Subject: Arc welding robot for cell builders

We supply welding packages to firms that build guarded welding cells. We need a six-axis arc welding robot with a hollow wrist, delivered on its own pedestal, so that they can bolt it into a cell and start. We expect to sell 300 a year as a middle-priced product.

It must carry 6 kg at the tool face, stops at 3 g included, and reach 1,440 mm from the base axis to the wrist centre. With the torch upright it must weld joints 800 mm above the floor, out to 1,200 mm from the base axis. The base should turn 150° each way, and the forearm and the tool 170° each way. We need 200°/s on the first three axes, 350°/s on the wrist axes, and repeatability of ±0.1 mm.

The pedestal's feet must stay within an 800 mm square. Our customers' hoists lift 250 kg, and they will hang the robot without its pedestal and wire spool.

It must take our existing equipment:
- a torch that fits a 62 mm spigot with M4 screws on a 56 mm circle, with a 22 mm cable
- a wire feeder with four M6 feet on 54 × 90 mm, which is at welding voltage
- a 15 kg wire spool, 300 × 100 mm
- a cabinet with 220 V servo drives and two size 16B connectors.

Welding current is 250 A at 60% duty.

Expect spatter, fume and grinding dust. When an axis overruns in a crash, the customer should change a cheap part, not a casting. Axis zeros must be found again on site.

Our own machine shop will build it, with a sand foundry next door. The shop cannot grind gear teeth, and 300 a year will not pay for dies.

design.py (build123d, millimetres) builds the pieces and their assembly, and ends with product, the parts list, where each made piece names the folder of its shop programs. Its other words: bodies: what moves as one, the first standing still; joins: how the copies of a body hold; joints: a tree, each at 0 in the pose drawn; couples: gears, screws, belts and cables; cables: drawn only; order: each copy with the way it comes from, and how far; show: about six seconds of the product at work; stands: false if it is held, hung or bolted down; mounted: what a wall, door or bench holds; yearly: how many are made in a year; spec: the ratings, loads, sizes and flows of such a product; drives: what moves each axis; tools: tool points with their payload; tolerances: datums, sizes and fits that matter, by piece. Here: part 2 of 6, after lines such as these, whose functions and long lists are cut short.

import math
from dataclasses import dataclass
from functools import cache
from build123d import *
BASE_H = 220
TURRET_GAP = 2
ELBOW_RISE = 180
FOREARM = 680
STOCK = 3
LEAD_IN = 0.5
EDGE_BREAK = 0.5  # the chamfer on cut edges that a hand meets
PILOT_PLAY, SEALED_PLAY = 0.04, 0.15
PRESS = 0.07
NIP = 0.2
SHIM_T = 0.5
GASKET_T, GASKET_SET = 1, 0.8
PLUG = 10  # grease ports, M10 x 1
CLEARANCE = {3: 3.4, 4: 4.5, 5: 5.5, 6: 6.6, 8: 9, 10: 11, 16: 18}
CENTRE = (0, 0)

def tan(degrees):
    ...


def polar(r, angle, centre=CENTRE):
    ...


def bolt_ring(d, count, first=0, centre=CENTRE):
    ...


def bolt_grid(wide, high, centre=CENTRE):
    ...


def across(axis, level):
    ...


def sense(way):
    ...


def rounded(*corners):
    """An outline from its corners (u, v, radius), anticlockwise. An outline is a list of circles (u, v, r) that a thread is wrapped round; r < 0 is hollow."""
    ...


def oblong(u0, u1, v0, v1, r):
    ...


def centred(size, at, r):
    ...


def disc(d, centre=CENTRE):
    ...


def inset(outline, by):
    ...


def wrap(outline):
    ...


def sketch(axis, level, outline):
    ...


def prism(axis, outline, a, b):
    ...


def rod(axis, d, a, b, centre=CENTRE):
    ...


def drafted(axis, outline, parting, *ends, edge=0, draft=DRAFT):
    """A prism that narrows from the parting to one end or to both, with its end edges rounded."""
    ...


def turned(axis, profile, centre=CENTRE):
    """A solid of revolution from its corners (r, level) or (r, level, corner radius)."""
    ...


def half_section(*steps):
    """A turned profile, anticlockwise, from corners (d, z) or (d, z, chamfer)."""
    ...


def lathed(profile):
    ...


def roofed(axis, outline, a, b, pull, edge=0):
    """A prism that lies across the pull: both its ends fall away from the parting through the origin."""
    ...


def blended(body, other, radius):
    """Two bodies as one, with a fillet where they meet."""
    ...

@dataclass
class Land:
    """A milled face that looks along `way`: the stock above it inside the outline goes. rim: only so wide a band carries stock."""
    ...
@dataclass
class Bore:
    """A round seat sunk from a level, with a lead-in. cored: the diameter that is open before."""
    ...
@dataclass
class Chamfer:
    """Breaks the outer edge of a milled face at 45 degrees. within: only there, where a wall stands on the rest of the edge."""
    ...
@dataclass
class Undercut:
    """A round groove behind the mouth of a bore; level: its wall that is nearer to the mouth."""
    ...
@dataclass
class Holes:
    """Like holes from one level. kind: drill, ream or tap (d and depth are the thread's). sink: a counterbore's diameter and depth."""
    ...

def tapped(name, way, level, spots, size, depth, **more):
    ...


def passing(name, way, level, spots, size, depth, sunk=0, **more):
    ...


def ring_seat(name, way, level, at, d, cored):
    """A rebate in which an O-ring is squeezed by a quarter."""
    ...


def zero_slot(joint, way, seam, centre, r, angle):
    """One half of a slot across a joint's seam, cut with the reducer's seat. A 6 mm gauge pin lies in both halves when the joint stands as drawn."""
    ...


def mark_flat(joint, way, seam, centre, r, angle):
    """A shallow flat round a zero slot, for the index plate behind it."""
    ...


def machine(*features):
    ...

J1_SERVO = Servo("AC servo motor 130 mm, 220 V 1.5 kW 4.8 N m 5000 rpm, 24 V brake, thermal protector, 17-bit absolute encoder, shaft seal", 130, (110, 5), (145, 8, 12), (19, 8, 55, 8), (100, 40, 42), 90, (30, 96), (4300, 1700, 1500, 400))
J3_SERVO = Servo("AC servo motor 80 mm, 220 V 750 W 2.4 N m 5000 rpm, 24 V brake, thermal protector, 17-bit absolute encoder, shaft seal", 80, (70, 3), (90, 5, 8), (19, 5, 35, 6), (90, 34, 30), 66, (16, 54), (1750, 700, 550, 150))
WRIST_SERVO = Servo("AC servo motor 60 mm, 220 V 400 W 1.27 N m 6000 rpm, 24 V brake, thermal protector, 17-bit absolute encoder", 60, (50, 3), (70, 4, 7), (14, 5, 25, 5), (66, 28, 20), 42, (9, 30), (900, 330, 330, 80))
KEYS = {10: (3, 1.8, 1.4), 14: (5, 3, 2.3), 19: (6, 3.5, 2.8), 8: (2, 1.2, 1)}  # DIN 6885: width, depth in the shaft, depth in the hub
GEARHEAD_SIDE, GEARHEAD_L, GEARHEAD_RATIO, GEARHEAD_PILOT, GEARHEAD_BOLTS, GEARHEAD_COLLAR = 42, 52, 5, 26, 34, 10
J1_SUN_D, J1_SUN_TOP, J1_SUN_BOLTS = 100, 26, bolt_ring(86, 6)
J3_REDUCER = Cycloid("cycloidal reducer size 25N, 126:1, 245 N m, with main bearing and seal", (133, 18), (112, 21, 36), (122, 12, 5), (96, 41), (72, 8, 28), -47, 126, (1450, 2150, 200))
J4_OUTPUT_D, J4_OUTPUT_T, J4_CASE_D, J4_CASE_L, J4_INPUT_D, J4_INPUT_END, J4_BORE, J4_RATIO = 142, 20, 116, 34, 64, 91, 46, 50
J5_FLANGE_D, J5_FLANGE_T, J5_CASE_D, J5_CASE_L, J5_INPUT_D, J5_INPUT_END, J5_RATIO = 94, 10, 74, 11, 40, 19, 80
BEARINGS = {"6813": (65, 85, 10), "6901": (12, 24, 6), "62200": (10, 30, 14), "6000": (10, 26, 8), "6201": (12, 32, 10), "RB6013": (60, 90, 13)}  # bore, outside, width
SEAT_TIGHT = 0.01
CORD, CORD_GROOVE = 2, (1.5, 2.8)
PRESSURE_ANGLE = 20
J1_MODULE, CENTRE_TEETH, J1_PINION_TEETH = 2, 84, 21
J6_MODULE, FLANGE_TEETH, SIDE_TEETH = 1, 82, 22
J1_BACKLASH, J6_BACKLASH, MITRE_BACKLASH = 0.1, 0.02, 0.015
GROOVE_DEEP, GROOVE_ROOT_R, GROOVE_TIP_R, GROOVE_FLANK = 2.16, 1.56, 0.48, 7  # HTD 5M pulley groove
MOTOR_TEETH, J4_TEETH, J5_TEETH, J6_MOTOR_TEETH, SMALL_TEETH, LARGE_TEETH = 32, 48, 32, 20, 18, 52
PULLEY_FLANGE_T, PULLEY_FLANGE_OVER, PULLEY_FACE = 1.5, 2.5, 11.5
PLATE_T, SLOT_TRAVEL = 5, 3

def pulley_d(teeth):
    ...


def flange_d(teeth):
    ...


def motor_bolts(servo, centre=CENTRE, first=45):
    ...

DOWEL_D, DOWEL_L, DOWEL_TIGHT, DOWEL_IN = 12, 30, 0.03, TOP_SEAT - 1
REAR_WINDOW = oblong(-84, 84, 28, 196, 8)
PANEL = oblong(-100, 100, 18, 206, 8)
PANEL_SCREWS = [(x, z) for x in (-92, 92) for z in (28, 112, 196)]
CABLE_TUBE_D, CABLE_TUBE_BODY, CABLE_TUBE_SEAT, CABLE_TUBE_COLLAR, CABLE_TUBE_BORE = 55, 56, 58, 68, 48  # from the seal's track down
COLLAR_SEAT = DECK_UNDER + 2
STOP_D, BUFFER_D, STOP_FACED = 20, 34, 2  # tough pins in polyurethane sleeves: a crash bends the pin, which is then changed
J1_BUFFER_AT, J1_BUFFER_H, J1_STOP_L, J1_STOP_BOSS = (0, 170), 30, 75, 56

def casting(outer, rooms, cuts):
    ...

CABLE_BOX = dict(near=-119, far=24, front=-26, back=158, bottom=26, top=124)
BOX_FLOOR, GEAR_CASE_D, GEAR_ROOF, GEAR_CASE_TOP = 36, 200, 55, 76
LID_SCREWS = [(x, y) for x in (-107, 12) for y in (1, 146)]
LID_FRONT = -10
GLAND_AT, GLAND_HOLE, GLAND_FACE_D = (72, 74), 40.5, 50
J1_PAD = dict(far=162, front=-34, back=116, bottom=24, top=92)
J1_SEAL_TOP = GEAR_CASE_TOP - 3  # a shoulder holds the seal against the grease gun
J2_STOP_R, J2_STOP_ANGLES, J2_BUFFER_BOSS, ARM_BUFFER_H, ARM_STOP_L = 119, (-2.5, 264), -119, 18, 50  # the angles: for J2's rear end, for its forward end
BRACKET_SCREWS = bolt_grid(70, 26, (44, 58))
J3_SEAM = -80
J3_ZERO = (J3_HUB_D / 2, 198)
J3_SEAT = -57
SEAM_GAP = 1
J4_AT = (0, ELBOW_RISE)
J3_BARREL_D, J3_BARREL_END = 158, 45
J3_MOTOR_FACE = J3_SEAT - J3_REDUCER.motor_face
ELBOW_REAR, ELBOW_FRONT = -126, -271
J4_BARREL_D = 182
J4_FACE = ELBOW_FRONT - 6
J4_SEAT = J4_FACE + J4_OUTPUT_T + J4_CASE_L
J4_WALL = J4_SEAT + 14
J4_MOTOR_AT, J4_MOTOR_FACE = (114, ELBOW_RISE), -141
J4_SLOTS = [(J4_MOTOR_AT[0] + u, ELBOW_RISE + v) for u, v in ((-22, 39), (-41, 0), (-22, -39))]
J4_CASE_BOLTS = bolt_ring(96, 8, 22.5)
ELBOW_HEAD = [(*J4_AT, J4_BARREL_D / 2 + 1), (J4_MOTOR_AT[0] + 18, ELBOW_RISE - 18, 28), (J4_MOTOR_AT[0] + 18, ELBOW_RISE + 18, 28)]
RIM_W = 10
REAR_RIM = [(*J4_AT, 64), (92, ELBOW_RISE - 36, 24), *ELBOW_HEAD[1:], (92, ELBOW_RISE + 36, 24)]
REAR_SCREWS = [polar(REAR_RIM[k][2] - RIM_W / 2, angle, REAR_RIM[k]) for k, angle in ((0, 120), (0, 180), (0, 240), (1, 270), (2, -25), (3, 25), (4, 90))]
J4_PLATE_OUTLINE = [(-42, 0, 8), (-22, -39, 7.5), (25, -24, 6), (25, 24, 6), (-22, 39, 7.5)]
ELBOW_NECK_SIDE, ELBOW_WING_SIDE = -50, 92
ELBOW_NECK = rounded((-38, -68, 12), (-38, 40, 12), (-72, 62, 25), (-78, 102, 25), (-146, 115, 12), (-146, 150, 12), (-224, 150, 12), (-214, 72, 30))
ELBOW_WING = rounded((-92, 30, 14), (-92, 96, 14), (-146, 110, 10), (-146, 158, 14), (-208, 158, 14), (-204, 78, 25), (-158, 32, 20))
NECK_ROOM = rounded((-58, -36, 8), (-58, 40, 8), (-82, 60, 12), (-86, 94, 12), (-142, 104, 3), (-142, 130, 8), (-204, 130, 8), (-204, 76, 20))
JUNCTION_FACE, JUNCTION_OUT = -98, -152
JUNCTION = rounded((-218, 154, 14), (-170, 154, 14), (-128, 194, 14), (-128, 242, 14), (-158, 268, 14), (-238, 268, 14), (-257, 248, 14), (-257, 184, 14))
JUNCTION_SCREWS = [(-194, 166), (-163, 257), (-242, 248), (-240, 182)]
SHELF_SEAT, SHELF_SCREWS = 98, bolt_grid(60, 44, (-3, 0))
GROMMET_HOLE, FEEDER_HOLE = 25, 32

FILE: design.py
J3_LUG = rounded((*polar(70, -50), 4), (*polar(106, -42), 4), (*polar(106, -29), 4), (*polar(70, -29), 4))
ELBOW_EARTH_AT = (-216, 253)
J4_ZERO = (J4_BARREL_D / 2, 200)
J3_LEAD_AT, FEEDER_LEAD_AT = (-168, 76), (-124, 70)
GUARD_D, GUARD_BORE, GUARD_SEAT, GUARD_IN = 80, 74, 79, 10
# Thread for an eyebolt DIN 580 M12 (340 kg), plugged in service. Without its spool, with J2 at -28 and J3 at 28, the robot hangs from it with its sole level
EYE_AT, EYE_THREAD, EYE_FACE, EYE_FACE_D, EYE_BOSS = (-20, -156), 12, ELBOW_RISE + 85, 31, (30, 24)
ELBOW_TOP = ELBOW_RISE + ELBOW_HEAD[0][2]
ELBOW_CUTS = {
    "seam": Land("J3 seam", "-X", J3_SEAM, disc(J3_BARREL_D + 2), rim=30),
    "seam edge": Chamfer("J3 seam", "-X", J3_SEAM, inset(disc(J3_BARREL_D), -J3_SEAM * tan(1.05))),
    "recess": Bore("J3 reducer seat", "-X", J3_SEAM, CENTRE, J3_REDUCER.flange[0] + 2, J3_SEAT - J3_SEAM, cored=106, fit=False),
    "spigot": Bore("J3 reducer spigot", "-X", J3_SEAT, CENTRE, J3_REDUCER.body[0] + PILOT_PLAY, J3_REDUCER.body[1] + 2, cored=64, lead=1),
    "pilot": Bore("J3 motor pilot", "-X", J3_SEAT + J3_REDUCER.body[1] + 2, CENTRE, J3_SERVO.pilot[0] + PILOT_PLAY, 28, cored=64, lead=0),
    "J3 case": tapped("J3 case screws", "-X", J3_SEAT, bolt_ring(*J3_REDUCER.bolts[:2], 15), 5, 14),
    "junction": Land("junction face", "-X", JUNCTION_FACE, inset(JUNCTION, -2), rim=42),
    "junction edge": Chamfer("junction face", "-X", JUNCTION_FACE, inset(JUNCTION, -JUNCTION_FACE * tan(1.05))),
    "junction screws": tapped("junction cover", "-X", JUNCTION_FACE, JUNCTION_SCREWS, 5, 11),
    "J3 face": Bore("J3 motor face", "+X", J3_MOTOR_FACE + STOCK, CENTRE, 110, STOCK, cored=64, fit=False, lead=0),
    "J3 ring": ring_seat("J3 motor", "+X", J3_MOTOR_FACE, CENTRE, J3_SERVO.pilot[0] + 3 * CORD, 64),
    "J3 zero": zero_slot("J3", "-X", J3_SEAM, CENTRE, *J3_ZERO), "J3 mark": mark_flat("J3", "-X", J3_SEAM, CENTRE, *J3_ZERO),
    "J4 zero": zero_slot("J4", "-Y", ELBOW_FRONT, J4_AT, *J4_ZERO),
    "earth": tapped("earth screw", "-X", JUNCTION_FACE, [ELBOW_EARTH_AT], 4, 9),
    "J3 motor": tapped("J3 motor screws", "+X", J3_MOTOR_FACE, motor_bolts(J3_SERVO), 5, 14),
    "J3 lead": Holes("J3 motor lead", "+X", ELBOW_WING_SIDE, [J3_LEAD_AT], GROMMET_HOLE, 10, through=True),
    "front": Land("J4 seam", "-Y", ELBOW_FRONT, disc(J4_BARREL_D + 4, J4_AT), rim=40),
    "front edge": Chamfer("J4 seam", "-Y", ELBOW_FRONT, disc(J4_BARREL_D - 2, J4_AT)),
    "J4 recess": Bore("J4 output clearance", "-Y", ELBOW_FRONT, J4_AT, J4_OUTPUT_D + 4, 22, cored=110, fit=False),
    "J4 pilot": Bore("J4 reducer seat", "-Y", ELBOW_FRONT + 22, J4_AT, J4_CASE_D + PILOT_PLAY, J4_SEAT - ELBOW_FRONT - 22, cored=72),
    "rear": Land("rear face", "+Y", ELBOW_REAR, inset(REAR_RIM, -1.5), rim=18, stock=7, walled=True),
    "rear screws": tapped("rear cover", "+Y", ELBOW_REAR, REAR_SCREWS, 4, 10),
    "J4 pad": Land("J4 motor plate face", "+Y", J4_MOTOR_FACE, [(J4_MOTOR_AT[0] + u, ELBOW_RISE + v, r + 2) for u, v, r in J4_PLATE_OUTLINE], walled=True),
    "J4 slots": tapped("J4 motor plate", "+Y", J4_MOTOR_FACE, J4_SLOTS, 4, 9, through=True),
    "J4 case": passing("J4 case screws", "+Y", J4_WALL, [(u, ELBOW_RISE + v) for u, v in J4_CASE_BOLTS], 5, 18, sunk=1),
    "guard": Bore("J4 guard seat", "+Y", J4_WALL, J4_AT, GUARD_SEAT - PRESS, GUARD_IN, cored=72, lead=1),
    "eye": tapped("eyebolt", "+Z", ELBOW_TOP, [EYE_AT], EYE_THREAD, ELBOW_TOP - EYE_FACE + EYE_BOSS[1], through=True, sink=(EYE_FACE_D, ELBOW_TOP - EYE_FACE)),
    "shelf": Land("shelf seat", "+Z", SHELF_SEAT, oblong(-50, 44, -39, 39, 6), stock=5),
    "shelf screws": tapped("feeder shelf", "+Z", SHELF_SEAT, SHELF_SCREWS, 8, 16),
    "feeder lead": Holes("feeder leads", "+X", ELBOW_WING_SIDE, [FEEDER_LEAD_AT], FEEDER_HOLE, 10, through=True),
    "grease": tapped("J3 grease plug", "+Y", J3_BARREL_D / 2, [(-22, 0)], PLUG, 46, through=True, sink=(16, 3), fine=1),
}


@cache
def elbow_outer():
    with BuildPart() as elbow:
        add(drafted("X", disc(J3_BARREL_D), 0, J3_SEAM - STOCK, J3_BARREL_END, edge=2.5, draft=1.05))
        add(drafted("X", ELBOW_NECK, 0, ELBOW_NECK_SIDE, J3_BARREL_END - 4, edge=6))
        add(drafted("X", J3_LUG, 0, J3_SEAM + 2, 6, edge=2))
        add(drafted("X", ELBOW_WING, 0, ELBOW_WING_SIDE, edge=8))
        add(drafted("X", oblong(-36, 36, 50, SHELF_SEAT + STOCK + 1, 5), 0, -46, 39, edge=3))
        add(roofed("Y", ELBOW_HEAD, ELBOW_FRONT + 2, ELBOW_REAR - 1, "X"))
        add(roofed("Y", inset(REAR_RIM, 0.3), ELBOW_REAR - 12, ELBOW_REAR + STOCK + 3, "X"))
        add(rod("Y", J4_BARREL_D - 2, ELBOW_FRONT - STOCK, ELBOW_FRONT + 30, J4_AT))
        add(drafted("X", JUNCTION, 0, JUNCTION_FACE - STOCK, draft=1.05))
    return elbow.part


@cache
def elbow_rooms():
    u, v = J4_MOTOR_AT
    wide, slim = ELBOW_HEAD[0][2] - RIM_W + 0.5, J4_CASE_D / 2 + 8
    reducer_boss = turned("Y", [(0, ELBOW_FRONT), (wide, ELBOW_FRONT), (wide, ELBOW_FRONT + 29), (slim, ELBOW_FRONT + 32), (slim, J4_WALL, 4), (0, J4_WALL)], J4_AT)
    partition = prism("Y", oblong(64, 170, v - 80, v + 80, 1), J4_MOTOR_FACE - 8, J4_MOTOR_FACE + STOCK) - prism("Y", oblong(u - 34, u + 33, v - 33, v + 33, 10), ELBOW_FRONT, 0)
    eye_boss = prism("Z", [(EYE_AT[0], y, EYE_BOSS[0] / 2) for y in (EYE_AT[1], ELBOW_REAR)], EYE_FACE - EYE_BOSS[1], ELBOW_TOP)
    head = prism("Y", inset(ELBOW_HEAD, RIM_W), ELBOW_FRONT + 12, ELBOW_REAR - 14) - reducer_boss - partition - eye_boss
    mouth = prism("Y", inset(REAR_RIM, RIM_W + 0.2), ELBOW_REAR - 18, ELBOW_REAR + 14) - partition
    j4 = turned("Y", [(0, ELBOW_FRONT - 12), (70, ELBOW_FRONT - 12), (70, ELBOW_FRONT + 19), (55, ELBOW_FRONT + 19), (55, J4_SEAT - STOCK), (36, J4_SEAT - STOCK), (36, J4_WALL + 4), (0, J4_WALL + 4)], J4_AT)
    junction = prism("X", oblong(-222, -146, 184, 240, 14), JUNCTION_FACE - 12, -45) - reducer_boss
    neck_room = prism("X", NECK_ROOM, ELBOW_NECK_SIDE + 8, J3_BARREL_END - 12) - rod("X", J3_BARREL_D - 6, -60, 60)
    wing = prism("X", inset(ELBOW_WING, 9), 20, ELBOW_WING_SIDE - 7) - partition
    wall = J3_SEAT + J3_REDUCER.body[1] - 1
    j3 = turned("X", [(0, J3_SEAM - 12), (53, J3_SEAM - 12), (53, wall), (32, wall), (32, J3_MOTOR_FACE + STOCK), (61, J3_MOTOR_FACE + STOCK, 3), (62, J3_BARREL_END + 10), (0, J3_BARREL_END + 10)])
    return [head, mouth, j4, junction, neck_room, wing, j3]


@cache
def make_elbow_housing():
    return casting(elbow_outer(), elbow_rooms(), ELBOW_CUTS)


# ---------------------------------------------------------------- forearm
ROOT_FACE = FOREARM + ELBOW_FRONT - SEAM_GAP
ROOT_FRONT, ROOT_DISH = 368, (124, 14)
PRONG_RIM, PRONG_IN, FAR_SIDE, FAR_RIM = -135, -98, 66, 86
FOREARM_PARTING = PRONG_RIM - STOCK
FOREARM_DRAFT = 1.05
J5_BARREL_D, J5_SEAM, J5_SEAT = 120, -80, -98
J5_ZERO = (CENTRE, J5_BARREL_D / 2 - 3, 180)
CEILING = 20
FOREARM_SIDE = [(0, 0, J5_BARREL_D / 2), (80, -75, -44), (262, -396, -400), (364, 22, 16), (364, 86, 16), (292, -148, 250)]
FOREARM_PLAN = rounded((PRONG_IN, -100, 0), (200, -100, 0), (200, 184, 0), (20, 180, 70), (PRONG_IN, 100, 90))
FAR_OUTLINE = [(217, 57, 33), (364, 38, 14), (364, 83, 14), (285, 60.9, 36.5)]
J5_MOTOR_AT, J6_MOTOR_AT, CROSS_AT = (289, 58), (344, 60), (216.5, 57)
NEAR_PAD, FAR_PAD = -106, 65
MOTOR_ROOM = rounded((196, 26, 8), (372, 26, 27), (372, 93, 8), (262, 93, 30), (196, 80, 8))
SHOULDER_ROOM = rounded((PRONG_IN + 1, 112, 5), (24, 194, 4), (24, 210, 2), (PRONG_IN + 1, 210, 2))
J5_SLOTS = [(J5_MOTOR_AT[0] + u, J5_MOTOR_AT[1] + v) for u, v in ((40, 18), (-40, 0), (40, -18))]
J6_SLOTS = [(J6_MOTOR_AT[0] + u, J6_MOTOR_AT[1] + v) for u, v in ((-30, 9), (-44, 0), (-30, -9))]  # a key reaches them between the runs of the belt
SEAT_D, SEAT_CUP_D, SEAT_FLANGE_T, SEAT_CIRCLE = 44, 28, 4, 36
SEAT_SCREWS = bolt_ring(SEAT_CIRCLE, 3, 0, CROSS_AT)
# A roll on the back of J6's wrist belt tensions it. Its plate slides upward on two screws, which a key reaches between the belts
IDLER_AT, IDLER_TRAVEL, IDLER_PAD, IDLER_PLATE_T = (120, 19.5), 10, -107, 6
IDLER_SLOTS = [(-21, 14), (25, 2)]
IDLER_SCREWS = [(IDLER_AT[0] + u, IDLER_AT[1] + v) for u, v in IDLER_SLOTS]
IDLER_OUTLINE = rounded((-28, -8, 6), (32, -8, 6), (32, 13, 6), (-28, 27, 6))
IDLER_BED = [(IDLER_AT[0] + u, IDLER_AT[1] + v + way * IDLER_TRAVEL / 2, r) for (u, v, r), way in zip(IDLER_OUTLINE, (-1, -1, 1, 1))]
NEAR_PADS = [disc(SEAT_D + 3, CROSS_AT), oblong(J5_MOTOR_AT[0] - 50, J5_MOTOR_AT[0] + 51, J5_MOTOR_AT[1] - 30, J5_MOTOR_AT[1] + 29, 9)]
J4_OUTPUT_BOLTS = bolt_ring(131, 12, 15)
J5_CASE_BOLTS = bolt_ring(85, 8, 22.5)
J4_TUBE_D, J4_TUBE_SEAT, J4_TUBE_BORE = 45, 44, 41  # a sleeved lead passes beside the torch cable, wherever that lies
BUSH_D, BUSH_BORE, BUSH_COLLAR, BUSH_NECK, BUSH_PLAY, BUSH_BOSS = J4_TUBE_SEAT, J4_TUBE_BORE, 50, 4.5, 0.3, (60, 7)  # acetal bushes line both mouths of J4, and J6's
ROOT_BUSH_FACE, ROOT_GROOVE_W = 380, 5
# The J5 and J6 motors' own leads end in sockets on a plate under the forearm
HATCH_AT, HATCH_SIDE, HATCH_FACE, HATCH_PAD, WRIST_SOCKET_STEP = (35, 275), (46, 78), CEILING + 4, CEILING + 16, 28
HATCH_SCREWS = bolt_grid(HATCH_SIDE[0] - 12, HATCH_SIDE[1] - 12, HATCH_AT)
WRIST_SOCKETS = bolt_ring(WRIST_SOCKET_STEP, 2, -90, HATCH_AT)
HATCH, HATCH_WINDOW = centred(HATCH_SIDE, HATCH_AT, 6), [(*at, 13) for at in WRIST_SOCKETS]


def on_rim(outline, *places):
    """Screw spots in the middle of a rim, each at a share of its length."""
    line = wrap(inset(outline, RIM_W / 2))
    return [(round((line @ t).X, 1), round((line @ t).Y, 1)) for t in places]


LONG_SCREWS = on_rim(FOREARM_SIDE, 0.03, 0.13, 0.24, 0.38, 0.53, 0.63, 0.76, 0.89)
SHORT_SCREWS = on_rim(FAR_OUTLINE, 0.1, 0.34, 0.51, 0.66, 0.86)
FOREARM_CUTS = {
    "rim": Land("long cover face", "-X", PRONG_RIM, inset(FOREARM_SIDE, -2), rim=18),
    "rim screws": tapped("long cover", "-X", PRONG_RIM, LONG_SCREWS, 4, 10),
    **{f"near pad {k}": Land("motor plate and seat faces", "-X", NEAR_PAD, inset(pad, -0.5), walled=True) for k, pad in enumerate(NEAR_PADS)},
    "J5 slots": tapped("J5 motor plate", "-X", NEAR_PAD, J5_SLOTS, 4, 9, through=True),
    "near hole": Bore("bearing seat pilot", "-X", NEAR_PAD, CROSS_AT, SEAT_CUP_D, 9),
    "near seat": tapped("bearing seat", "-X", NEAR_PAD, SEAT_SCREWS, 4, 9, through=True),
    "idler pad": Land("idler plate face", "-X", IDLER_PAD, inset(IDLER_BED, -0.5), walled=True),
    "idler": tapped("idler plate", "-X", IDLER_PAD, IDLER_SCREWS, 4, 9),
    "far rim": Land("short cover face", "+X", FAR_RIM, inset(FAR_OUTLINE, -2), rim=18),
    "far screws": tapped("short cover", "+X", FAR_RIM, SHORT_SCREWS, 4, 10),
    "far pad": Land("far wall", "+X", FAR_PAD, inset(FAR_OUTLINE, RIM_W - 0.5), stock=FAR_RIM - FAR_PAD, walled=True),
    "J6 slots": tapped("J6 motor plate", "+X", FAR_PAD, J6_SLOTS, 4, 9, through=True),
    "far hole": Bore("bearing seat pilot", "+X", FAR_PAD, CROSS_AT, SEAT_CUP_D, 9),
    "far seat": tapped("bearing seat", "+X", FAR_PAD, SEAT_SCREWS, 4, 9, through=True),
    "seam": Land("J5 seam", "+X", J5_SEAM, disc(J5_BARREL_D + 2), rim=30),
    "recess": Bore("J5 reducer seat", "+X", J5_SEAM, CENTRE, J5_FLANGE_D + 2, J5_SEAM - J5_SEAT, cored=68, fit=False),
    "pilot": Bore("J5 reducer pilot", "+X", J5_SEAT, CENTRE, J5_CASE_D + PILOT_PLAY, 15, cored=68),
    "J5 case": tapped("J5 case screws", "+X", J5_SEAT, J5_CASE_BOLTS, 4, 15, through=True),
    "root": Land("root face", "+Y", ROOT_FACE, disc(J4_BARREL_D + 4), rim=78),
    "J4 pilot": Bore("J4 output pilot", "+Y", ROOT_FACE, CENTRE, J4_OUTPUT_D + PILOT_PLAY, ROOT_FACE - FOREARM - J4_FACE, cored=38),
    "tube": Bore("J4 tube seat", "+Y", FOREARM + J4_FACE, CENTRE, J4_TUBE_SEAT - PRESS, FOREARM + J4_FACE - ROOT_BUSH_FACE + STOCK, cored=38, lead=0.3),
    "bush face": Undercut("face for the bush's collar", "+Y", ROOT_BUSH_FACE, CENTRE, BUSH_COLLAR + 2, ROOT_GROOVE_W),
    "bush groove": Undercut("groove for the bush's bead", "+Y", ROOT_BUSH_FACE + BUSH_NECK - BUSH_PLAY + ROOT_GROOVE_W, CENTRE, BUSH_D + 1, ROOT_GROOVE_W),
    "J4 output": tapped("J4 output screws", "+Y", FOREARM + J4_FACE, J4_OUTPUT_BOLTS, 5, 12),
    "J4 zero": zero_slot("J4", "+Y", ROOT_FACE, CENTRE, *J4_ZERO),
    "J5 zero": zero_slot("J5", "+X", J5_SEAM, *J5_ZERO),
    "hatch": Land("plug plate face", "-Z", HATCH_FACE, inset(HATCH, -2), stock=5, walled=True),
    "window": Land("socket window", "-Z", HATCH_PAD + 1, HATCH_WINDOW, stock=HATCH_PAD + 2 - HATCH_FACE, walled=True),
    "hatch screws": tapped("plug plate", "-Z", HATCH_FACE, HATCH_SCREWS, 4, HATCH_PAD - HATCH_FACE, through=True),
}


@cache
def forearm_outer():
    r = J4_BARREL_D / 2
    box = (drafted("X", FOREARM_SIDE, FOREARM_PARTING, FAR_SIDE, draft=FOREARM_DRAFT) - prism("Z", FOREARM_PLAN, -100, 150)).solid()
    shoulder = [e for e in box.edges() if e.bounding_box().min.X > PRONG_IN - 1 and (e @ 0.5).Y < FOREARM_PLAN[2][1] and (e @ 0.5).Z > 60 and abs((e % 0.5).Z) < 0.9]
    with BuildPart() as forearm:
        add(box.fillet(7, shoulder))
        add(turned("Y", [(0, ROOT_FRONT - 34), (r - 20, ROOT_FRONT - 34), (r, ROOT_FRONT + 2, 20), (r, ROOT_FACE + STOCK), (0, ROOT_FACE + STOCK)]))
        add(drafted("X", oblong(60, ROOT_FRONT, -200, CEILING + 3, 36), 120, PRONG_IN + 6, draft=FOREARM_DRAFT, edge=8), mode=Mode.SUBTRACT)
        add(drafted("X", disc(J5_BARREL_D - 2), PRONG_IN - 5, J5_SEAM + STOCK))
        add(drafted("X", FAR_OUTLINE, FAR_SIDE - 5, FAR_RIM + STOCK))
    return forearm.part


@cache
def forearm_rooms():
    pads = [prism("X", pad, NEAR_PAD - STOCK, NEAR_PAD + 4) for pad in NEAR_PADS] + [prism("X", IDLER_BED, IDLER_PAD - STOCK, NEAR_PAD + 4)]
    belts = prism("X", inset(FOREARM_SIDE, RIM_W), PRONG_RIM - 12, NEAR_PAD + 1.5) - pads - rod("X", J5_BARREL_D - 16, J5_SEAT - 14, J5_SEAT)
    motors = prism("X", MOTOR_ROOM, PRONG_IN, FAR_PAD - 8) - prism("Z", inset(HATCH, -2), CEILING, HATCH_PAD)
    shoulder = prism("Z", SHOULDER_ROOM, CEILING + 11, 100) & prism("X", inset(FOREARM_SIDE, RIM_W + 2), PRONG_RIM, FAR_SIDE)
    far = prism("X", inset(FAR_OUTLINE, RIM_W + 1), FAR_PAD + STOCK, FAR_RIM + 12)
    windows = [prism("X", oblong(u - w, u + w, v - h, v + h, 3), a, b) for (u, v), w, h, a, b in ((J5_MOTOR_AT, 33, 31.5, NEAR_PAD - 8, PRONG_IN + 4), (J6_MOTOR_AT, 23, 22.5, FAR_PAD - 12, FAR_PAD + 6))]
    floor, boss, way = ROOT_FRONT + ROOT_DISH[1], ROOT_BUSH_FACE - 2, BUSH_COLLAR / 2 + 2
    dish = turned("Y", [(0, ROOT_FRONT - 40), (ROOT_DISH[0] / 2, ROOT_FRONT - 40), (ROOT_DISH[0] / 2 - 4, floor, 6), (way + 8, floor, 3), (way + 4, boss, 3), (0, boss)]).split(across("Z", CEILING - 1), Keep.BOTTOM)
    bush_way = turned("Y", [(0, boss - 30), (way - 9, boss - 30), (way, boss - 13), (way, boss), (0, boss)])
    return [belts, motors, shoulder, far, *windows, dish + bush_way, rod("Y", 37, ROOT_FRONT, ROOT_FACE + 12), rod("X", 68, J5_SEAT - 20, J5_SEAM + 10)]


@cache
def make_forearm():
    return casting(forearm_outer(), forearm_rooms(), FOREARM_CUTS)


# ---------------------------------------------------------------- wrist body
SIDE_SHAFT_AT = (-J6_MODULE * (FLANGE_TEETH + SIDE_TEETH) / 2, 0)
WRIST_DISC_D, WRIST_FACE, WRIST_DISC_IN = 114, -78, -65
COLUMN_D, COLUMN_TOP, LOBE_D, LOBE_BOTTOM = 46, 36, 76, -95
J6_HOUSING_D, J6_TOP, J6_BOTTOM = 118, -60, -117
WRIST_SPIGOT = (38, 5 + SHIM_T - NIP)
WRIST_SCREWS = [polar(32, a + b) for a in (0, 180) for b in (-32, 0, 32)]
MITRE_BACK = 21
SIDE_BEARINGS = (-MITRE_BACK, -59)  # their upper faces
SIDE_SHOULDER = -SIDE_BEARINGS[1] + BEARINGS["6000"][2]
# The side shaft runs in an eccentric sleeve. A 2.5 mm pin through the plugged window walks it round, hole by hole, until the spur pair has its play, and the set screw locks it.
# Shims under the sleeve and beside the input bearing set the mitres
SIDE_BORE_D, SIDE_THROW, SIDE_WINDOW_Z, SIDE_LOCK_Z = 30, 0.1, -37, -50
COLUMN_SIDE, COLUMN_WALL = SIDE_SHAFT_AT[0] + COLUMN_D / 2, (COLUMN_D - SIDE_BORE_D) / 2
SIDE_BORE_AT = (SIDE_SHAFT_AT[0], -SIDE_THROW)
J6_BEARING_TOP, J6_GEAR_TOP, J6_GEAR_W = -100, -73, 12
J6_SEAL = (52, 62, 7)
RETAINER_SCREWS = bolt_ring(100, 8, 22.5)
CAP_SCREWS = bolt_ring(38, 2, 90, SIDE_BORE_AT)
WRIST_CUTS = {
    "bottom": Land("retainer face", "-Z", J6_BOTTOM, disc(J6_HOUSING_D + 4), rim=24, stock=5),
    "bottom edge": Chamfer("retainer face", "-Z", J6_BOTTOM, disc(J6_HOUSING_D)),
    "bearing": Bore("J6 bearing seat", "-Z", J6_BOTTOM, CENTRE, BEARINGS["RB6013"][1], J6_BEARING_TOP - J6_BOTTOM, cored=80),
    "chamber": Bore("gear chamber", "-Z", J6_BEARING_TOP, CENTRE, 86, J6_GEAR_TOP + 3 - J6_BEARING_TOP, cored=56, fit=False, lead=0),
    "seal": Bore("upper seal seat", "-Z", J6_GEAR_TOP + 3, CENTRE, J6_SEAL[1], 11, cored=56),
    "retainer": tapped("retainer screws", "-Z", J6_BOTTOM, RETAINER_SCREWS, 4, 10),
    "top": Land("cap face", "+Z", COLUMN_TOP, disc(COLUMN_D + 1, SIDE_SHAFT_AT), stock=WRIST_DISC_D / 2 - COLUMN_TOP + 1, walled=True),
    "pinion": Bore("pinion pocket", "+Z", COLUMN_TOP, SIDE_BORE_AT, 26, COLUMN_TOP - LOBE_BOTTOM - 7, fit=False, lead=0),
    "shaft": Bore("side shaft sleeve", "+Z", COLUMN_TOP, SIDE_BORE_AT, SIDE_BORE_D, COLUMN_TOP + SIDE_SHOULDER + SHIM_T, cored=26),
    "window": tapped("sleeve window", "+X", COLUMN_SIDE, [(SIDE_BORE_AT[1], SIDE_WINDOW_Z)], PLUG, COLUMN_WALL + 1, through=True, fine=1),
    "lock": tapped("sleeve set screw", "+X", COLUMN_SIDE, [(SIDE_BORE_AT[1], SIDE_LOCK_Z)], 6, COLUMN_WALL + 1, through=True),
    "cap": tapped("cap screws", "+Z", COLUMN_TOP, CAP_SCREWS, 3, 8),
    "face": Land("J5 output face", "-X", WRIST_FACE, disc(WRIST_DISC_D + 2), stock=WRIST_SPIGOT[1] + STOCK + 1, island=disc(WRIST_SPIGOT[0] - PILOT_PLAY), walled=True),
    "face edge": Chamfer("J5 output face", "-X", WRIST_FACE, disc(WRIST_DISC_D)),
    "spigot": Land("J5 spigot", "-X", WRIST_FACE - WRIST_SPIGOT[1], disc(WRIST_SPIGOT[0] + 2), walled=True),
    "mitre": Bore("mitre gear way", "-X", WRIST_FACE - WRIST_SPIGOT[1], CENTRE, 29.6, 26, fit=False, lead=0),
    "input": Bore("J6 input bearing", "-X", WRIST_FACE - WRIST_SPIGOT[1], CENTRE, BEARINGS["6201"][1], BEARINGS["6201"][2] + 2 * SHIM_T - NIP, cored=29.6),
    "J5 zero": zero_slot("J5", "-X", WRIST_FACE, *J5_ZERO),
    "J6 zero": zero_slot("J6", "-Z", J6_BOTTOM, CENTRE, J6_HOUSING_D / 2 + 1, 0),  # its other half is a gauge on the tool face's spigot and pin hole
    "screws": passing("J5 output screws", "+X", WRIST_DISC_IN, WRIST_SCREWS, 4, 20, sunk=3),
}


@cache
def wrist_outer():
    with BuildPart() as wrist:
        add(roofed("X", disc(WRIST_DISC_D), WRIST_FACE - WRIST_SPIGOT[1] - STOCK, WRIST_DISC_IN, "Y", edge=3))
        add(roofed("Z", disc(COLUMN_D, SIDE_SHAFT_AT), J6_TOP - 10, COLUMN_TOP + STOCK + 1, "Y"))
        add(drafted("Y", rounded((-77, -66, 3), (-36, -66, 3), (-48, -32, 6), (-77, -26, 3)), 0, -31, 31, edge=2.5))
        add(roofed("Z", disc(J6_HOUSING_D), J6_BOTTOM - 4.5, J6_TOP, "Y", edge=3))
        add(roofed("Z", disc(LOBE_D, SIDE_SHAFT_AT), LOBE_BOTTOM, J6_TOP - 2, "Y", edge=4))
    return wrist.part


@cache
def wrist_rooms():
    return [turned("Z", [(0, J6_BOTTOM - 14), (40, J6_BOTTOM - 14), (40, J6_GEAR_TOP), (28, J6_GEAR_TOP), (28, J6_TOP + 10), (0, J6_TOP + 10)]),
            rod("Z", 20, LOBE_BOTTOM + 10, COLUMN_TOP + 12, SIDE_SHAFT_AT), prism("Z", oblong(SIDE_SHAFT_AT[0], -30, -5, 5, 1), LOBE_BOTTOM + 11, J6_GEAR_TOP - 1)]


@cache
def make_wrist_body():
    return casting(wrist_outer(), wrist_rooms(), WRIST_CUTS)


# ---------------------------------------------------------------- cast covers: the joint face is y = 0 or x = 0
COVER_RIM_T, COVER_WALL = 6, 3.5
LONG_COVER_H, SHORT_COVER_H, REAR_COVER_H = 20, 11, 21
REAR_OUTLINE = [(u, v - ELBOW_RISE, r) for u, v, r in REAR_RIM]
JUNCTION_H = JUNCTION_FACE - GASKET_SET - JUNCTION_OUT
JUNCTION_BOSS_D = 16
SLEEVE_ENTRY = Plane((-24.5, -151.5, 176.5), x_dir=(-1, 0, 0), z_dir=(0, 1, -1.05))  # the spot face of the sleeve's gland
GLAND_WALL = 8
WRIST_LEAD_EXIT = (-22, 222)


@dataclass
class Cover:
    """A flat dish with a screwed rim."""
    way: str
    outline: list
    high: float
    screws: list
    boss: tuple = None  # inside, on the origin: diameter, depth from the top

    def level(self, height):
        return sense(self.way) * height

    @property
    def under(self):
        return "+-"[sense(self.way) > 0] + self.way[1]

    def outer(self):
        rim = drafted(self.way, inset(self.outline, -0.3), self.level(-STOCK), self.level(COVER_RIM_T), edge=2, draft=3)
        return blended(rim, drafted(self.way, inset(self.outline, RIM_W - 0.5), self.level(COVER_RIM_T - 1), self.level(self.high), edge=2.5, draft=2), 2)

    def room(self):
        room = drafted(self.way, inset(self.outline, RIM_W + 2.5), self.level(-STOCK - 1), self.level(self.high - COVER_WALL), edge=1.5, draft=2)
        return room - drafted(self.way, disc(self.boss[0]), self.level(self.high), self.level(self.high - self.boss[1]), edge=1, draft=10) if self.boss else room

    def cuts(self):
        return {"face": Land("joint face", self.under, 0, inset(self.outline, -2), rim=20),
                "edge": Chamfer("joint face", self.under, 0, inset(self.outline, STOCK * tan(3) - 0.3)),
                "screws": passing("screws", self.way, self.level(COVER_RIM_T), self.screws, 4, COVER_RIM_T, sunk=1, above=self.high)}


LONG_COVER = Cover("-X", FOREARM_SIDE, LONG_COVER_H, LONG_SCREWS)
SHORT_COVER = Cover("+X", FAR_OUTLINE, SHORT_COVER_H, SHORT_SCREWS)
REAR_COVER = Cover("+Y", REAR_OUTLINE, REAR_COVER_H, [(u, v - ELBOW_RISE) for u, v in REAR_SCREWS], BUSH_BOSS)
REAR_COVER_CUTS = {**REAR_COVER.cuts(), "bush": Bore("guide bush seat", "+Y", REAR_COVER_H, CENTRE, BUSH_D - 0.1, BUSH_NECK + 0.5),
                   "catch": Bore("face for the bush's bead", "-Y", REAR_COVER_H - BUSH_BOSS[1], CENTRE, BUSH_COLLAR, BUSH_BOSS[1] - BUSH_NECK + BUSH_PLAY, fit=False, lead=0)}

JUNCTION_CUTS = {
    "face": Land("joint face", "+X", 0, inset(JUNCTION, -2), rim=26),
    "screws": passing("screws", "-X", -JUNCTION_H, JUNCTION_SCREWS, 5, JUNCTION_H, sunk=14),
    "lead": Holes("wrist motor leads", "+Y", JUNCTION[2][0] + JUNCTION[2][2], [WRIST_LEAD_EXIT], GROMMET_HOLE, 10, through=True),
}


@cache
def make_long_cover():
    return casting(LONG_COVER.outer(), [LONG_COVER.room()], LONG_COVER.cuts())


@cache
def make_short_cover():
    return casting(SHORT_COVER.outer(), [SHORT_COVER.room()], SHORT_COVER.cuts())


@cache
def make_rear_cover():
    return casting(REAR_COVER.outer(), [REAR_COVER.room()], REAR_COVER_CUTS)


def junction_outer():
    return drafted("X", inset(JUNCTION, 1), STOCK, -JUNCTION_H, edge=5)


def junction_room():
    bosses = [drafted("X", disc(JUNCTION_BOSS_D + 2.4, at), -JUNCTION_H, STOCK + 2) for at in JUNCTION_SCREWS]
    return drafted("X", inset(JUNCTION, 6), STOCK + 1, -JUNCTION_H + 4.5, edge=3).split(SLEEVE_ENTRY.offset(-GLAND_WALL), Keep.BOTTOM) - bosses


@cache
def make_junction_cover():
    with BuildPart() as cover:
        add(casting(junction_outer(), [junction_room()], JUNCTION_CUTS))
        add(SLEEVE_ENTRY * rod("Z", GLAND_FACE_D, 0, 2 * STOCK), mode=Mode.SUBTRACT)
        add(SLEEVE_ENTRY * rod("Z", GLAND_HOLE, -GLAND_WALL - 1, 1), mode=Mode.SUBTRACT)
    return cover.part


# ---------------------------------------------------------------- gaskets, plates and brackets
def plate(outline, thick, holes=(), windows=()):
    """holes: (diameter, spots). windows: outlines."""
    with BuildPart() as flat:
        with BuildSketch():
            add(Face(wrap(outline)))
            for d, spots in holes:
                with Locations(*spots):
                    Circle(d / 2, mode=Mode.SUBTRACT)
            for window in windows:
                add(Face(wrap(window)), mode=Mode.SUBTRACT)
        extrude(amount=thick)
    return flat.part


def cover_gasket(cover):
    return plate(inset(cover.outline, 0.5), GASKET_T, [(CLEARANCE[4], cover.screws)], [inset(cover.outline, RIM_W - 0.5)])


@cache
def make_long_gasket():
    return cover_gasket(LONG_COVER)


@cache
def make_short_gasket():
    return cover_gasket(SHORT_COVER)


@cache
def make_rear_gasket():
    return cover_gasket(REAR_COVER)


@cache
def make_junction_gasket():
    return plate(inset(JUNCTION, 1.5), GASKET_T, [(CLEARANCE[5], JUNCTION_SCREWS)], [JUNCTION_WINDOW, [(*ELBOW_EARTH_AT, 5.5), (ELBOW_EARTH_AT[0] + LUG_L, ELBOW_EARTH_AT[1], 5.5)]])


@cache
def make_panel_gasket():
    return plate(PANEL, GASKET_T, [(CLEARANCE[5], PANEL_SCREWS)], [REAR_WINDOW])


@cache
def make_plug_gasket():
    return plate(HATCH, GASKET_T, [(CLEARANCE[4], HATCH_SCREWS)], [HATCH_WINDOW])


PANEL_T, DOOR_T, LID_T = 4, 1.5, 3
CONNECTORS_AT, CONNECTOR_HOLES, CONNECTOR_WINDOW = [(28, 47), (28, 110)], (103, 32), (82, 35)  # size 16B bulkhead housings with room for their levers, under the sweep of the sleeve
WELD_SOCKET_AT, GAS_SOCKET_AT, GREASE_SOCKET_AT, EARTH_AT = (-64, 112), (-64, 78), (-64, 48), (-74, 160)
WRIST_SOCKET_D = 16
DOOR_AT, DOOR_SIDE, DOOR_WINDOW = (0, 170), (128, 60), (104, 52)
DOOR_SCREWS = bolt_grid(116, 40)
CELL_PLUS, CELL_Y, CELL_PEGS, CELL_PEG_D = 18, 10, [(-2.75, -6), (-49.23, 6)], 2.64  # AA holder Keystone 2460, pegs from its plus pin
BOARD_PLUG_AT, LUG_T, LUG_L, EARTH_WASHER = (43, 0), 0.8, 18, (4.3, 8, 0.5)
BOARD_SIDE, BOARD_T, BOARD_HOLES, STANDOFF_H, STANDOFF_D = (100, 48), 1.6, bolt_grid(90, 38), 8, 4.2
PANEL_TAPS = Holes("connector and door screws", "+Z", PANEL_T, [s for at in CONNECTORS_AT for s in bolt_grid(*CONNECTOR_HOLES, at)] + bolt_grid(116, 40, DOOR_AT) + [EARTH_AT], 4, PANEL_T, "tap", through=True)
LID = oblong(CABLE_BOX["near"] + 3, CABLE_BOX["far"] - 3, LID_FRONT + 2, CABLE_BOX["back"] - 3, 8)
LID_GROMMETS = [(-55, 135), (-21, 135)]
SHELF_T, INSULATOR_D, INSULATOR_H = 6, 22, 8
SHELF = rounded((-46, -34, 6), (40, -34, 6), (40, 168, 6), (-118, 168, 6), (-118, 96, 6), (-46, 96, 12))
FEEDER_FEET = bolt_grid(54, 90, (-7, 105))
BRACKET_T, BRACKET_BEND_R, BRACKET_TOP, BRACKET_FLANGE = 5, 6, 358, 68
SPOOL_AT, SPINDLE_SCREWS = (128, 172), [(0, -20), (0, 20)]
BRACKET_HEAD = (234, 290)
BRACKET_WEB = [(-4, 32, 8), (120, 32, 20), (BRACKET_HEAD[1], 285, 30), (BRACKET_HEAD[1], BRACKET_TOP - BRACKET_T - BRACKET_BEND_R, 0), (BRACKET_HEAD[0], BRACKET_TOP - BRACKET_T - BRACKET_BEND_R, 0),
               (BRACKET_HEAD[0], 325, 10), (108, 228, 20), (70, 100, 20), (-4, 86, 8)]
BRACKET_HOLES = [(CLEARANCE[8], BRACKET_SCREWS), (CLEARANCE[6], [(SPOOL_AT[0] + u, SPOOL_AT[1] + v) for u, v in SPINDLE_SCREWS])]
WIRE_GUIDE_AT, WIRE_GUIDE_HOLE = (50, 266), 12.5
JUNCTION_WINDOW = oblong(-228, -140, 180, 244, 14)


def panel_blank():
    windows = [centred(CONNECTOR_WINDOW, at, 2) for at in CONNECTORS_AT] + [centred(DOOR_WINDOW, DOOR_AT, 3)]
    return plate(PANEL, PANEL_T, [(CLEARANCE[5], PANEL_SCREWS), (22.5, [WELD_SOCKET_AT]), (12.5, [GAS_SOCKET_AT, GREASE_SOCKET_AT])], windows)


@cache
def make_connector_plate():
    with BuildPart() as panel:
        add(panel_blank())
        machine(PANEL_TAPS)
    return panel.part


@cache
def make_battery_door():
    return plate(centred(DOOR_SIDE, CENTRE, 5), DOOR_T, [(CLEARANCE[4], DOOR_SCREWS), (STANDOFF_D, BOARD_HOLES)])


@cache
def make_door_gasket():
    return plate(centred(DOOR_SIDE, CENTRE, 5), GASKET_T, [(CLEARANCE[4], DOOR_SCREWS)], [centred(DOOR_WINDOW, CENTRE, 3)])


@cache
def make_battery_board():
    return plate(centred(BOARD_SIDE, CENTRE, 2), BOARD_T, [(3.2, BOARD_HOLES), (CELL_PEG_D, [(CELL_PLUS + u, side * CELL_Y + v) for side in (1, -1) for u, v in CELL_PEGS])])


@cache
def make_box_lid():
    return plate(LID, LID_T, [(CLEARANCE[5], LID_SCREWS), (GROMMET_HOLE, LID_GROMMETS)])


@cache
def make_plug_plate():
    return plate(HATCH, LID_T, [(CLEARANCE[4], HATCH_SCREWS), (WRIST_SOCKET_D + 0.4, WRIST_SOCKETS)])


@cache
def make_feeder_shelf():
    return plate(SHELF, SHELF_T, [(CLEARANCE[8], SHELF_SCREWS), (CLEARANCE[8], FEEDER_FEET)])


@cache
def make_spool_bracket():
    inner, foot = BRACKET_BEND_R, BRACKET_TOP - BRACKET_T - BRACKET_BEND_R
    with BuildPart() as bracket:
        extrude(sketch("X", 0, rounded(*BRACKET_WEB)), amount=BRACKET_T, dir=(1, 0, 0))
        bend = rounded((0, foot, 0), (BRACKET_T, foot, 0), (BRACKET_T, BRACKET_TOP - BRACKET_T, inner - 1e-3), (BRACKET_FLANGE, BRACKET_TOP - BRACKET_T, 0), (BRACKET_FLANGE, BRACKET_TOP, 0), (0, BRACKET_TOP, inner + BRACKET_T - 1e-3))
        extrude(sketch("Y", BRACKET_HEAD[0], bend), amount=BRACKET_HEAD[1] - BRACKET_HEAD[0], dir=(0, 1, 0))
        broad = [face for face in bracket.faces() if face.edges().sort_by(SortBy.LENGTH)[0].length > BRACKET_T + 1]
        chamfer([edge for face in broad for edge in face.edges() if sum(edge in other.edges() for other in broad) == 1], EDGE_BREAK)
        add([rod("X", d, 0, BRACKET_T, at) for d, spots in BRACKET_HOLES for at in spots], mode=Mode.SUBTRACT)
        add(rod("Z", WIRE_GUIDE_HOLE, foot, BRACKET_TOP, WIRE_GUIDE_AT), mode=Mode.SUBTRACT)
    return bracket.part


@dataclass
class MotorPlate:
    """Slides on three screws to tension its belt. Drawn round the motor's axis."""
    outline: list
    pilot: float
    slots: list
    screws: Holes

    def blank(self):
        r = CLEARANCE[4] / 2 + 0.25
        return plate(self.outline, PLATE_T, [(self.pilot - 2, [CENTRE])], [[(u - SLOT_TRAVEL / 2, v, r), (u + SLOT_TRAVEL / 2, v, r)] for u, v in self.slots])

    def cuts(self):
        return [Bore("motor pilot", "+Z", PLATE_T, CENTRE, self.pilot + PILOT_PLAY, PLATE_T, cored=self.pilot - 2, lead=0), self.screws]

    def made(self):
        with BuildPart() as part:
            add(self.blank())
            machine(*self.cuts())
        return part.part


def about(spots, centre):
    return [(u - centre[0], v - centre[1]) for u, v in spots]


MOTOR_TAPS = tapped("motor screws", "+Z", PLATE_T, motor_bolts(WRIST_SERVO), 4, PLATE_T, through=True)
J4_PLATE = MotorPlate(J4_PLATE_OUTLINE, WRIST_SERVO.pilot[0], about(J4_SLOTS, J4_MOTOR_AT), MOTOR_TAPS)
J5_PLATE = MotorPlate([(-40, 0, 8), (-25, -24, 6), (41, -22, 8), (41, 22, 8), (-25, 24, 6)], WRIST_SERVO.pilot[0], about(J5_SLOTS, J5_MOTOR_AT), MOTOR_TAPS)
J6_PLATE = MotorPlate([(-44, 0, 8), (-31, -14, 7), (13, -13, 7), (13, 13, 7), (-31, 14, 7)], GEARHEAD_PILOT, about(J6_SLOTS, J6_MOTOR_AT),
                      passing("gearhead screws", "+Z", PLATE_T, bolt_ring(GEARHEAD_BOLTS, 4, 45), 4, PLATE_T))


@cache
def make_j4_motor_plate():
    return J4_PLATE.made()


@cache
def make_j5_motor_plate():
    return J5_PLATE.made()


@cache
def make_j6_motor_plate():
    return J6_PLATE.made()


IDLER_TAP = tapped("idler screw", "+Z", IDLER_PLATE_T, [CENTRE], 5, IDLER_PLATE_T, through=True)
IDLER_CUTS = [Land("slot", "+Z", -0.5, [(u, v + way * IDLER_TRAVEL / 2, CLEARANCE[4] / 2) for way in (-1, 1)], stock=IDLER_PLATE_T + 0.5, walled=True) for u, v in IDLER_SLOTS] + [IDLER_TAP]


def idler_blank():
    return plate(IDLER_OUTLINE, IDLER_PLATE_T)


@cache
def make_idler_plate():
    with BuildPart() as idler:
        add(idler_blank())
        machine(*IDLER_CUTS)
    return idler.part


FLANGE_DISC_T = 1.5


def loose_flange(teeth, screw):
    return plate(disc(flange_d(teeth)), FLANGE_DISC_T, [(CLEARANCE[screw], [CENTRE])])


@cache
def make_motor_pulley_flange():
    return loose_flange(MOTOR_TEETH, 5)


@cache
def make_j6_motor_pulley_flange():
    return loose_flange(J6_MOTOR_TEETH, 4)


@cache
def make_small_pulley_flange():
    return loose_flange(SMALL_TEETH, 4)


@cache
def make_large_pulley_flange():
    return loose_flange(LARGE_TEETH, 4)


# ---------------------------------------------------------------- turned pieces: axis z
def turned_piece(profile, *cuts, less=()):
    with BuildPart() as piece:
        revolve(lathed(profile), Axis.Z)
        machine(*cuts)
        for shape in less:
            add(shape, mode=Mode.SUBTRACT)
    return piece.part


def keyway(bore, low, high):
    wide, _, deep = KEYS[bore]
    return Solid.make_box(bore / 2 + deep, wide, high - low, Plane((0, -wide / 2, low)))


@dataclass
class KeySeat:
    """DIN 6885 A seat on the +x side of a 10 mm shaft end, between the centres of its round ends."""
    low: float
    high: float
    shaft: float = 10

    @property
    def floor(self):
        return self.shaft / 2 - KEYS[self.shaft][1]

    def cutters(self):
        r = KEYS[self.shaft][0] / 2
        return [prism("X", [(0, self.low, r), (0, self.high, r)], self.floor, self.shaft)]


def tooth_half_angle(module, teeth, r, thinner):
    def involute(a):
        return math.tan(a) - a
    base = module * teeth / 2 * math.cos(math.radians(PRESSURE_ANGLE))
    return math.degrees((math.pi * module / 2 - thinner) / (module * teeth) + involute(math.radians(PRESSURE_ANGLE)) - involute(math.acos(min(base / r, 1))))


def tooth_gaps(module, teeth, low, high, thinner):
    """What the hob takes away; a tooth points to +x."""
    pitch, step = module * teeth / 2, 360 / teeth
    root, tip = pitch - 1.25 * module, pitch + module
    foot = max(pitch * math.cos(math.radians(PRESSURE_ANGLE)), root + 0.3 * module)
    flank = [(r, tooth_half_angle(module, teeth, r, thinner)) for r in (foot, (foot + tip) / 2, tip)]
    heel = (root, flank[0][1] + math.degrees(0.16 * module / root))
    edges = []
    for k in range(teeth):
        up, down = ([polar(r, k * step + side * a) for r, a in (heel, *flank)] for side in (-1, 1))
        edges += [Edge.make_line(*up[:2]), Edge.make_three_point_arc(*up[1:]), Edge.make_three_point_arc(up[3], polar(tip + 0.05, k * step), down[3]),
                  Edge.make_three_point_arc(*down[:0:-1]), Edge.make_line(down[1], down[0]), Edge.make_line(down[0], polar(root, (k + 1) * step - heel[1]))]
    return Solid.extrude(Pos(0, 0, low) * Face(Wire.make_circle(tip + 2), [Wire(edges)]), (0, 0, high - low))


def groove_centres(teeth):
    """The centres of the root's radius and of one tip's, for a groove on +x. The straight flank touches both."""
    r, apart = pulley_d(teeth) / 2, GROOVE_ROOT_R + GROOVE_TIP_R
    root, tip_circle, flank = r - GROOVE_DEEP + GROOVE_ROOT_R, r - GROOVE_TIP_R + 0.02, math.radians(GROOVE_FLANK)
    return (root, 0), polar(tip_circle, math.degrees(flank + math.asin((apart - root * math.sin(flank)) / tip_circle)))


def belt_grooves(teeth, low, high):
    root, (u, v) = groove_centres(teeth)
    out, aside = polar(pulley_d(teeth) / 2 + 0.05, 178 / teeth)
    one = prism("Z", [(*root, GROOVE_ROOT_R), (u, -v, -GROOVE_TIP_R), (out, -aside, 0), (out + 1, 0, 0), (out, aside, 0), (u, v, -GROOVE_TIP_R)], low, high)
    return [one.rotate(Axis.Z, 360 * (k + 0.5) / teeth) for k in range(teeth)]


C = LEAD_IN
HEEL = 1  # eases the inside corners that are quenched
CABLE_TUBE_L = BASE_H + TURRET_GAP + J1_SEAL_TOP + 1 - COLLAR_SEAT
CABLE_TUBE_TRACK = (CABLE_TUBE_L - 14, CABLE_TUBE_L)
LINER_D, LINER_L, LINER_BORE, LINER_RIM = 49, 8, 44, 3
CABLE_TUBE = half_section((LINER_D, -4, C), (CABLE_TUBE_COLLAR, -4, C), (CABLE_TUBE_COLLAR, 0), (CABLE_TUBE_SEAT, 0), (CABLE_TUBE_SEAT, 14), (CABLE_TUBE_BODY, 18), (CABLE_TUBE_BODY, CABLE_TUBE_TRACK[0] - 2),
                          (CABLE_TUBE_D, CABLE_TUBE_TRACK[0]), (CABLE_TUBE_D, CABLE_TUBE_L, 1), (LINER_D, CABLE_TUBE_L, C), (LINER_D, CABLE_TUBE_L - LINER_L), (CABLE_TUBE_BORE, CABLE_TUBE_L - LINER_L),
                          (CABLE_TUBE_BORE, LINER_L - 4), (LINER_D, LINER_L - 4))
TUBE_BUSH = half_section((LINER_BORE, 1 - LINER_L, 1), (LINER_D + 0.1, 1 - LINER_L, C), (LINER_D + 0.1, 0), (CABLE_TUBE_D - 2, 0), (CABLE_TUBE_D - 2, LINER_RIM, C), (LINER_BORE + 5, LINER_RIM), (LINER_BORE + 1.5, 1.5), (LINER_BORE, -1))
J1_STOP_PIN, J2_STOP_PIN = (half_section((0, 0), (STOP_D + DOWEL_TIGHT, 0, 1), (STOP_D + DOWEL_TIGHT, length, 1), (0, length)) for length in (J1_STOP_L, ARM_STOP_L))
J4_TUBE_IN = 14
J4_TUBE_L = J4_MOTOR_FACE + WRIST_SERVO.shaft[2] + 2 - J4_FACE + J4_TUBE_IN
J4_TUBE = half_section((J4_TUBE_BORE, 0, C), (J4_TUBE_SEAT, 0, C), (J4_TUBE_SEAT, J4_TUBE_IN), (J4_TUBE_D, J4_TUBE_IN), (J4_TUBE_D, J4_TUBE_L, C), (J4_TUBE_BORE, J4_TUBE_L, C))
BUSH_BEAD = BUSH_D + 0.6
BUSH_BLANK = half_section((BUSH_BORE, -8, C), (BUSH_BEAD - 1.6, -8), (BUSH_BEAD, -6), (BUSH_BEAD, 0), (BUSH_COLLAR, 0), (BUSH_COLLAR, 4, C), (BUSH_BORE, 4, 1.5))


@cache
def make_cable_tube():
    return turned_piece(CABLE_TUBE)


@cache
def make_tube_bush():
    return turned_piece(TUBE_BUSH)


@cache
def make_j1_stop_pin():
    return turned_piece(J1_STOP_PIN)


@cache
def make_j2_stop_pin():
    return turned_piece(J2_STOP_PIN)


@cache
def make_j4_tube():
    return turned_piece(J4_TUBE)


@cache
def make_guide_bush():
    return turned_piece(BUSH_BLANK, less=[rod("Z", BUSH_COLLAR, -BUSH_NECK, 0) - rod("Z", BUSH_D, -BUSH_NECK, 0)])


J1_TEETH = (32, 50)  # heights in the turret, as all of the centre gear's
CENTRE_JOURNAL = (GEAR_ROOF - 1, GEAR_ROOF + 9)
CENTRE_TIP_D, CENTRE_BORE = J1_MODULE * (CENTRE_TEETH + 2), CABLE_TUBE_D + 3
CENTRE_JOURNAL_D, CENTRE_PILOT_D = BEARINGS["6813"][0] + SEAT_TIGHT, J1_SUN_D + PILOT_PLAY
CENTRE_GEAR = half_section((CENTRE_BORE, J1_SUN_TOP, C), (CENTRE_PILOT_D, J1_SUN_TOP), (CENTRE_PILOT_D, J1_SUN_TOP - 3, C), (112, J1_SUN_TOP - 3, C), (112, J1_TEETH[0], HEEL), (CENTRE_TIP_D, J1_TEETH[0]),
                           (CENTRE_TIP_D, J1_TEETH[1]), (70, J1_TEETH[1], HEEL), (70, CENTRE_JOURNAL[0]), (CENTRE_JOURNAL_D, CENTRE_JOURNAL[0]), (CENTRE_JOURNAL_D, CENTRE_JOURNAL[1], C), (CENTRE_BORE, CENTRE_JOURNAL[1], C))
CENTRE_SCREWS = passing("sun screws", "+Z", J1_TEETH[1], J1_SUN_BOLTS, 5, J1_TEETH[1] - J1_SUN_TOP, sunk=6)
PINION_L = J1_PAD["top"] - J1_SERVO.shaft[1] - J1_TEETH[0] + 1
PINION_SINK = PINION_L - (J1_SERVO.shaft[2] - J1_SERVO.shaft[1]) - 0.5
PINION_FACE = J1_TEETH[1] - J1_TEETH[0] + 2
PINION_TIP_D, PINION_BORE = J1_MODULE * (J1_PINION_TEETH + 2), J1_SERVO.shaft[0] + 0.02
J1_PINION = half_section((PINION_BORE, 0, C), (33, 0, C), (33, PINION_L - PINION_FACE, HEEL), (PINION_TIP_D, PINION_L - PINION_FACE), (PINION_TIP_D, PINION_L), (26, PINION_L, C),
                         (26, PINION_L - PINION_SINK), (PINION_BORE, PINION_L - PINION_SINK))


@cache
def make_centre_gear():
    return turned_piece(CENTRE_GEAR, CENTRE_SCREWS, less=[tooth_gaps(J1_MODULE, CENTRE_TEETH, *J1_TEETH, J1_BACKLASH)])


@cache
def make_j1_pinion():
    return turned_piece(J1_PINION, less=[tooth_gaps(J1_MODULE, J1_PINION_TEETH, PINION_L - PINION_FACE, PINION_L, J1_BACKLASH), keyway(J1_SERVO.shaft[0], 0, PINION_L)])


@dataclass
class Pulley:
    """HTD 5M pulley with one flange, whose underside is at `flange`. hub: its corners up to the flange. bore: those from the teeth on, over the top and down the bore."""
    teeth: int
    flange: float
    hub: list
    bore: list
    key: float = 0
    holes: Holes = None

    @property
    def face(self):
        return self.flange + PULLEY_FLANGE_T, self.flange + PULLEY_FLANGE_T + PULLEY_FACE

    @property
    def profile(self):
        d, wide, (low, high) = pulley_d(self.teeth), flange_d(self.teeth), self.face
        return half_section(*self.hub, (wide, self.flange), (wide, low), (d, low), (d, high, 0.3), *self.bore)

    def made(self):
        less = [belt_grooves(self.teeth, *self.face)] + ([keyway(self.key, 0, self.face[1])] if self.key else [])
        return turned_piece(self.profile, *[self.holes] * bool(self.holes), less=less)


PULLEY_W = PULLEY_FLANGE_T + PULLEY_FACE
MOTOR_HUB_L = WRIST_SERVO.shaft[2] - WRIST_SERVO.shaft[1] + 0.5 - PULLEY_W
J4_HUB_L = J4_MOTOR_FACE + WRIST_SERVO.shaft[1] + MOTOR_HUB_L - J4_FACE - J4_INPUT_END
J5_PULLEY_OUT = NEAR_PAD - WRIST_SERVO.shaft[1] - MOTOR_HUB_L - PULLEY_W - PULLEY_FLANGE_T
J5_PULLEY_L = J5_SEAT - J5_INPUT_END - J5_PULLEY_OUT
J4_PULLEY_BOLTS, J5_PULLEY_BOLTS = bolt_ring(55, 4, 45), bolt_ring(34, 4, 45)
# The bearing's outer ring turns with the J5 pulley under a standing pull, so it is pressed in (N7); 40 K of warmth leave 0.01 of the interference.
# Both its rings are tight, so it is bought with C3 clearance
PULLEY_SEAT_D, PULLEY_SEAT_L = BEARINGS["6901"][1] - 0.02, BEARINGS["6901"][2] + 0.5
KEYED_BORE = [(10.02, PULLEY_W, 0.3), (10.02, 0, 0.3)]
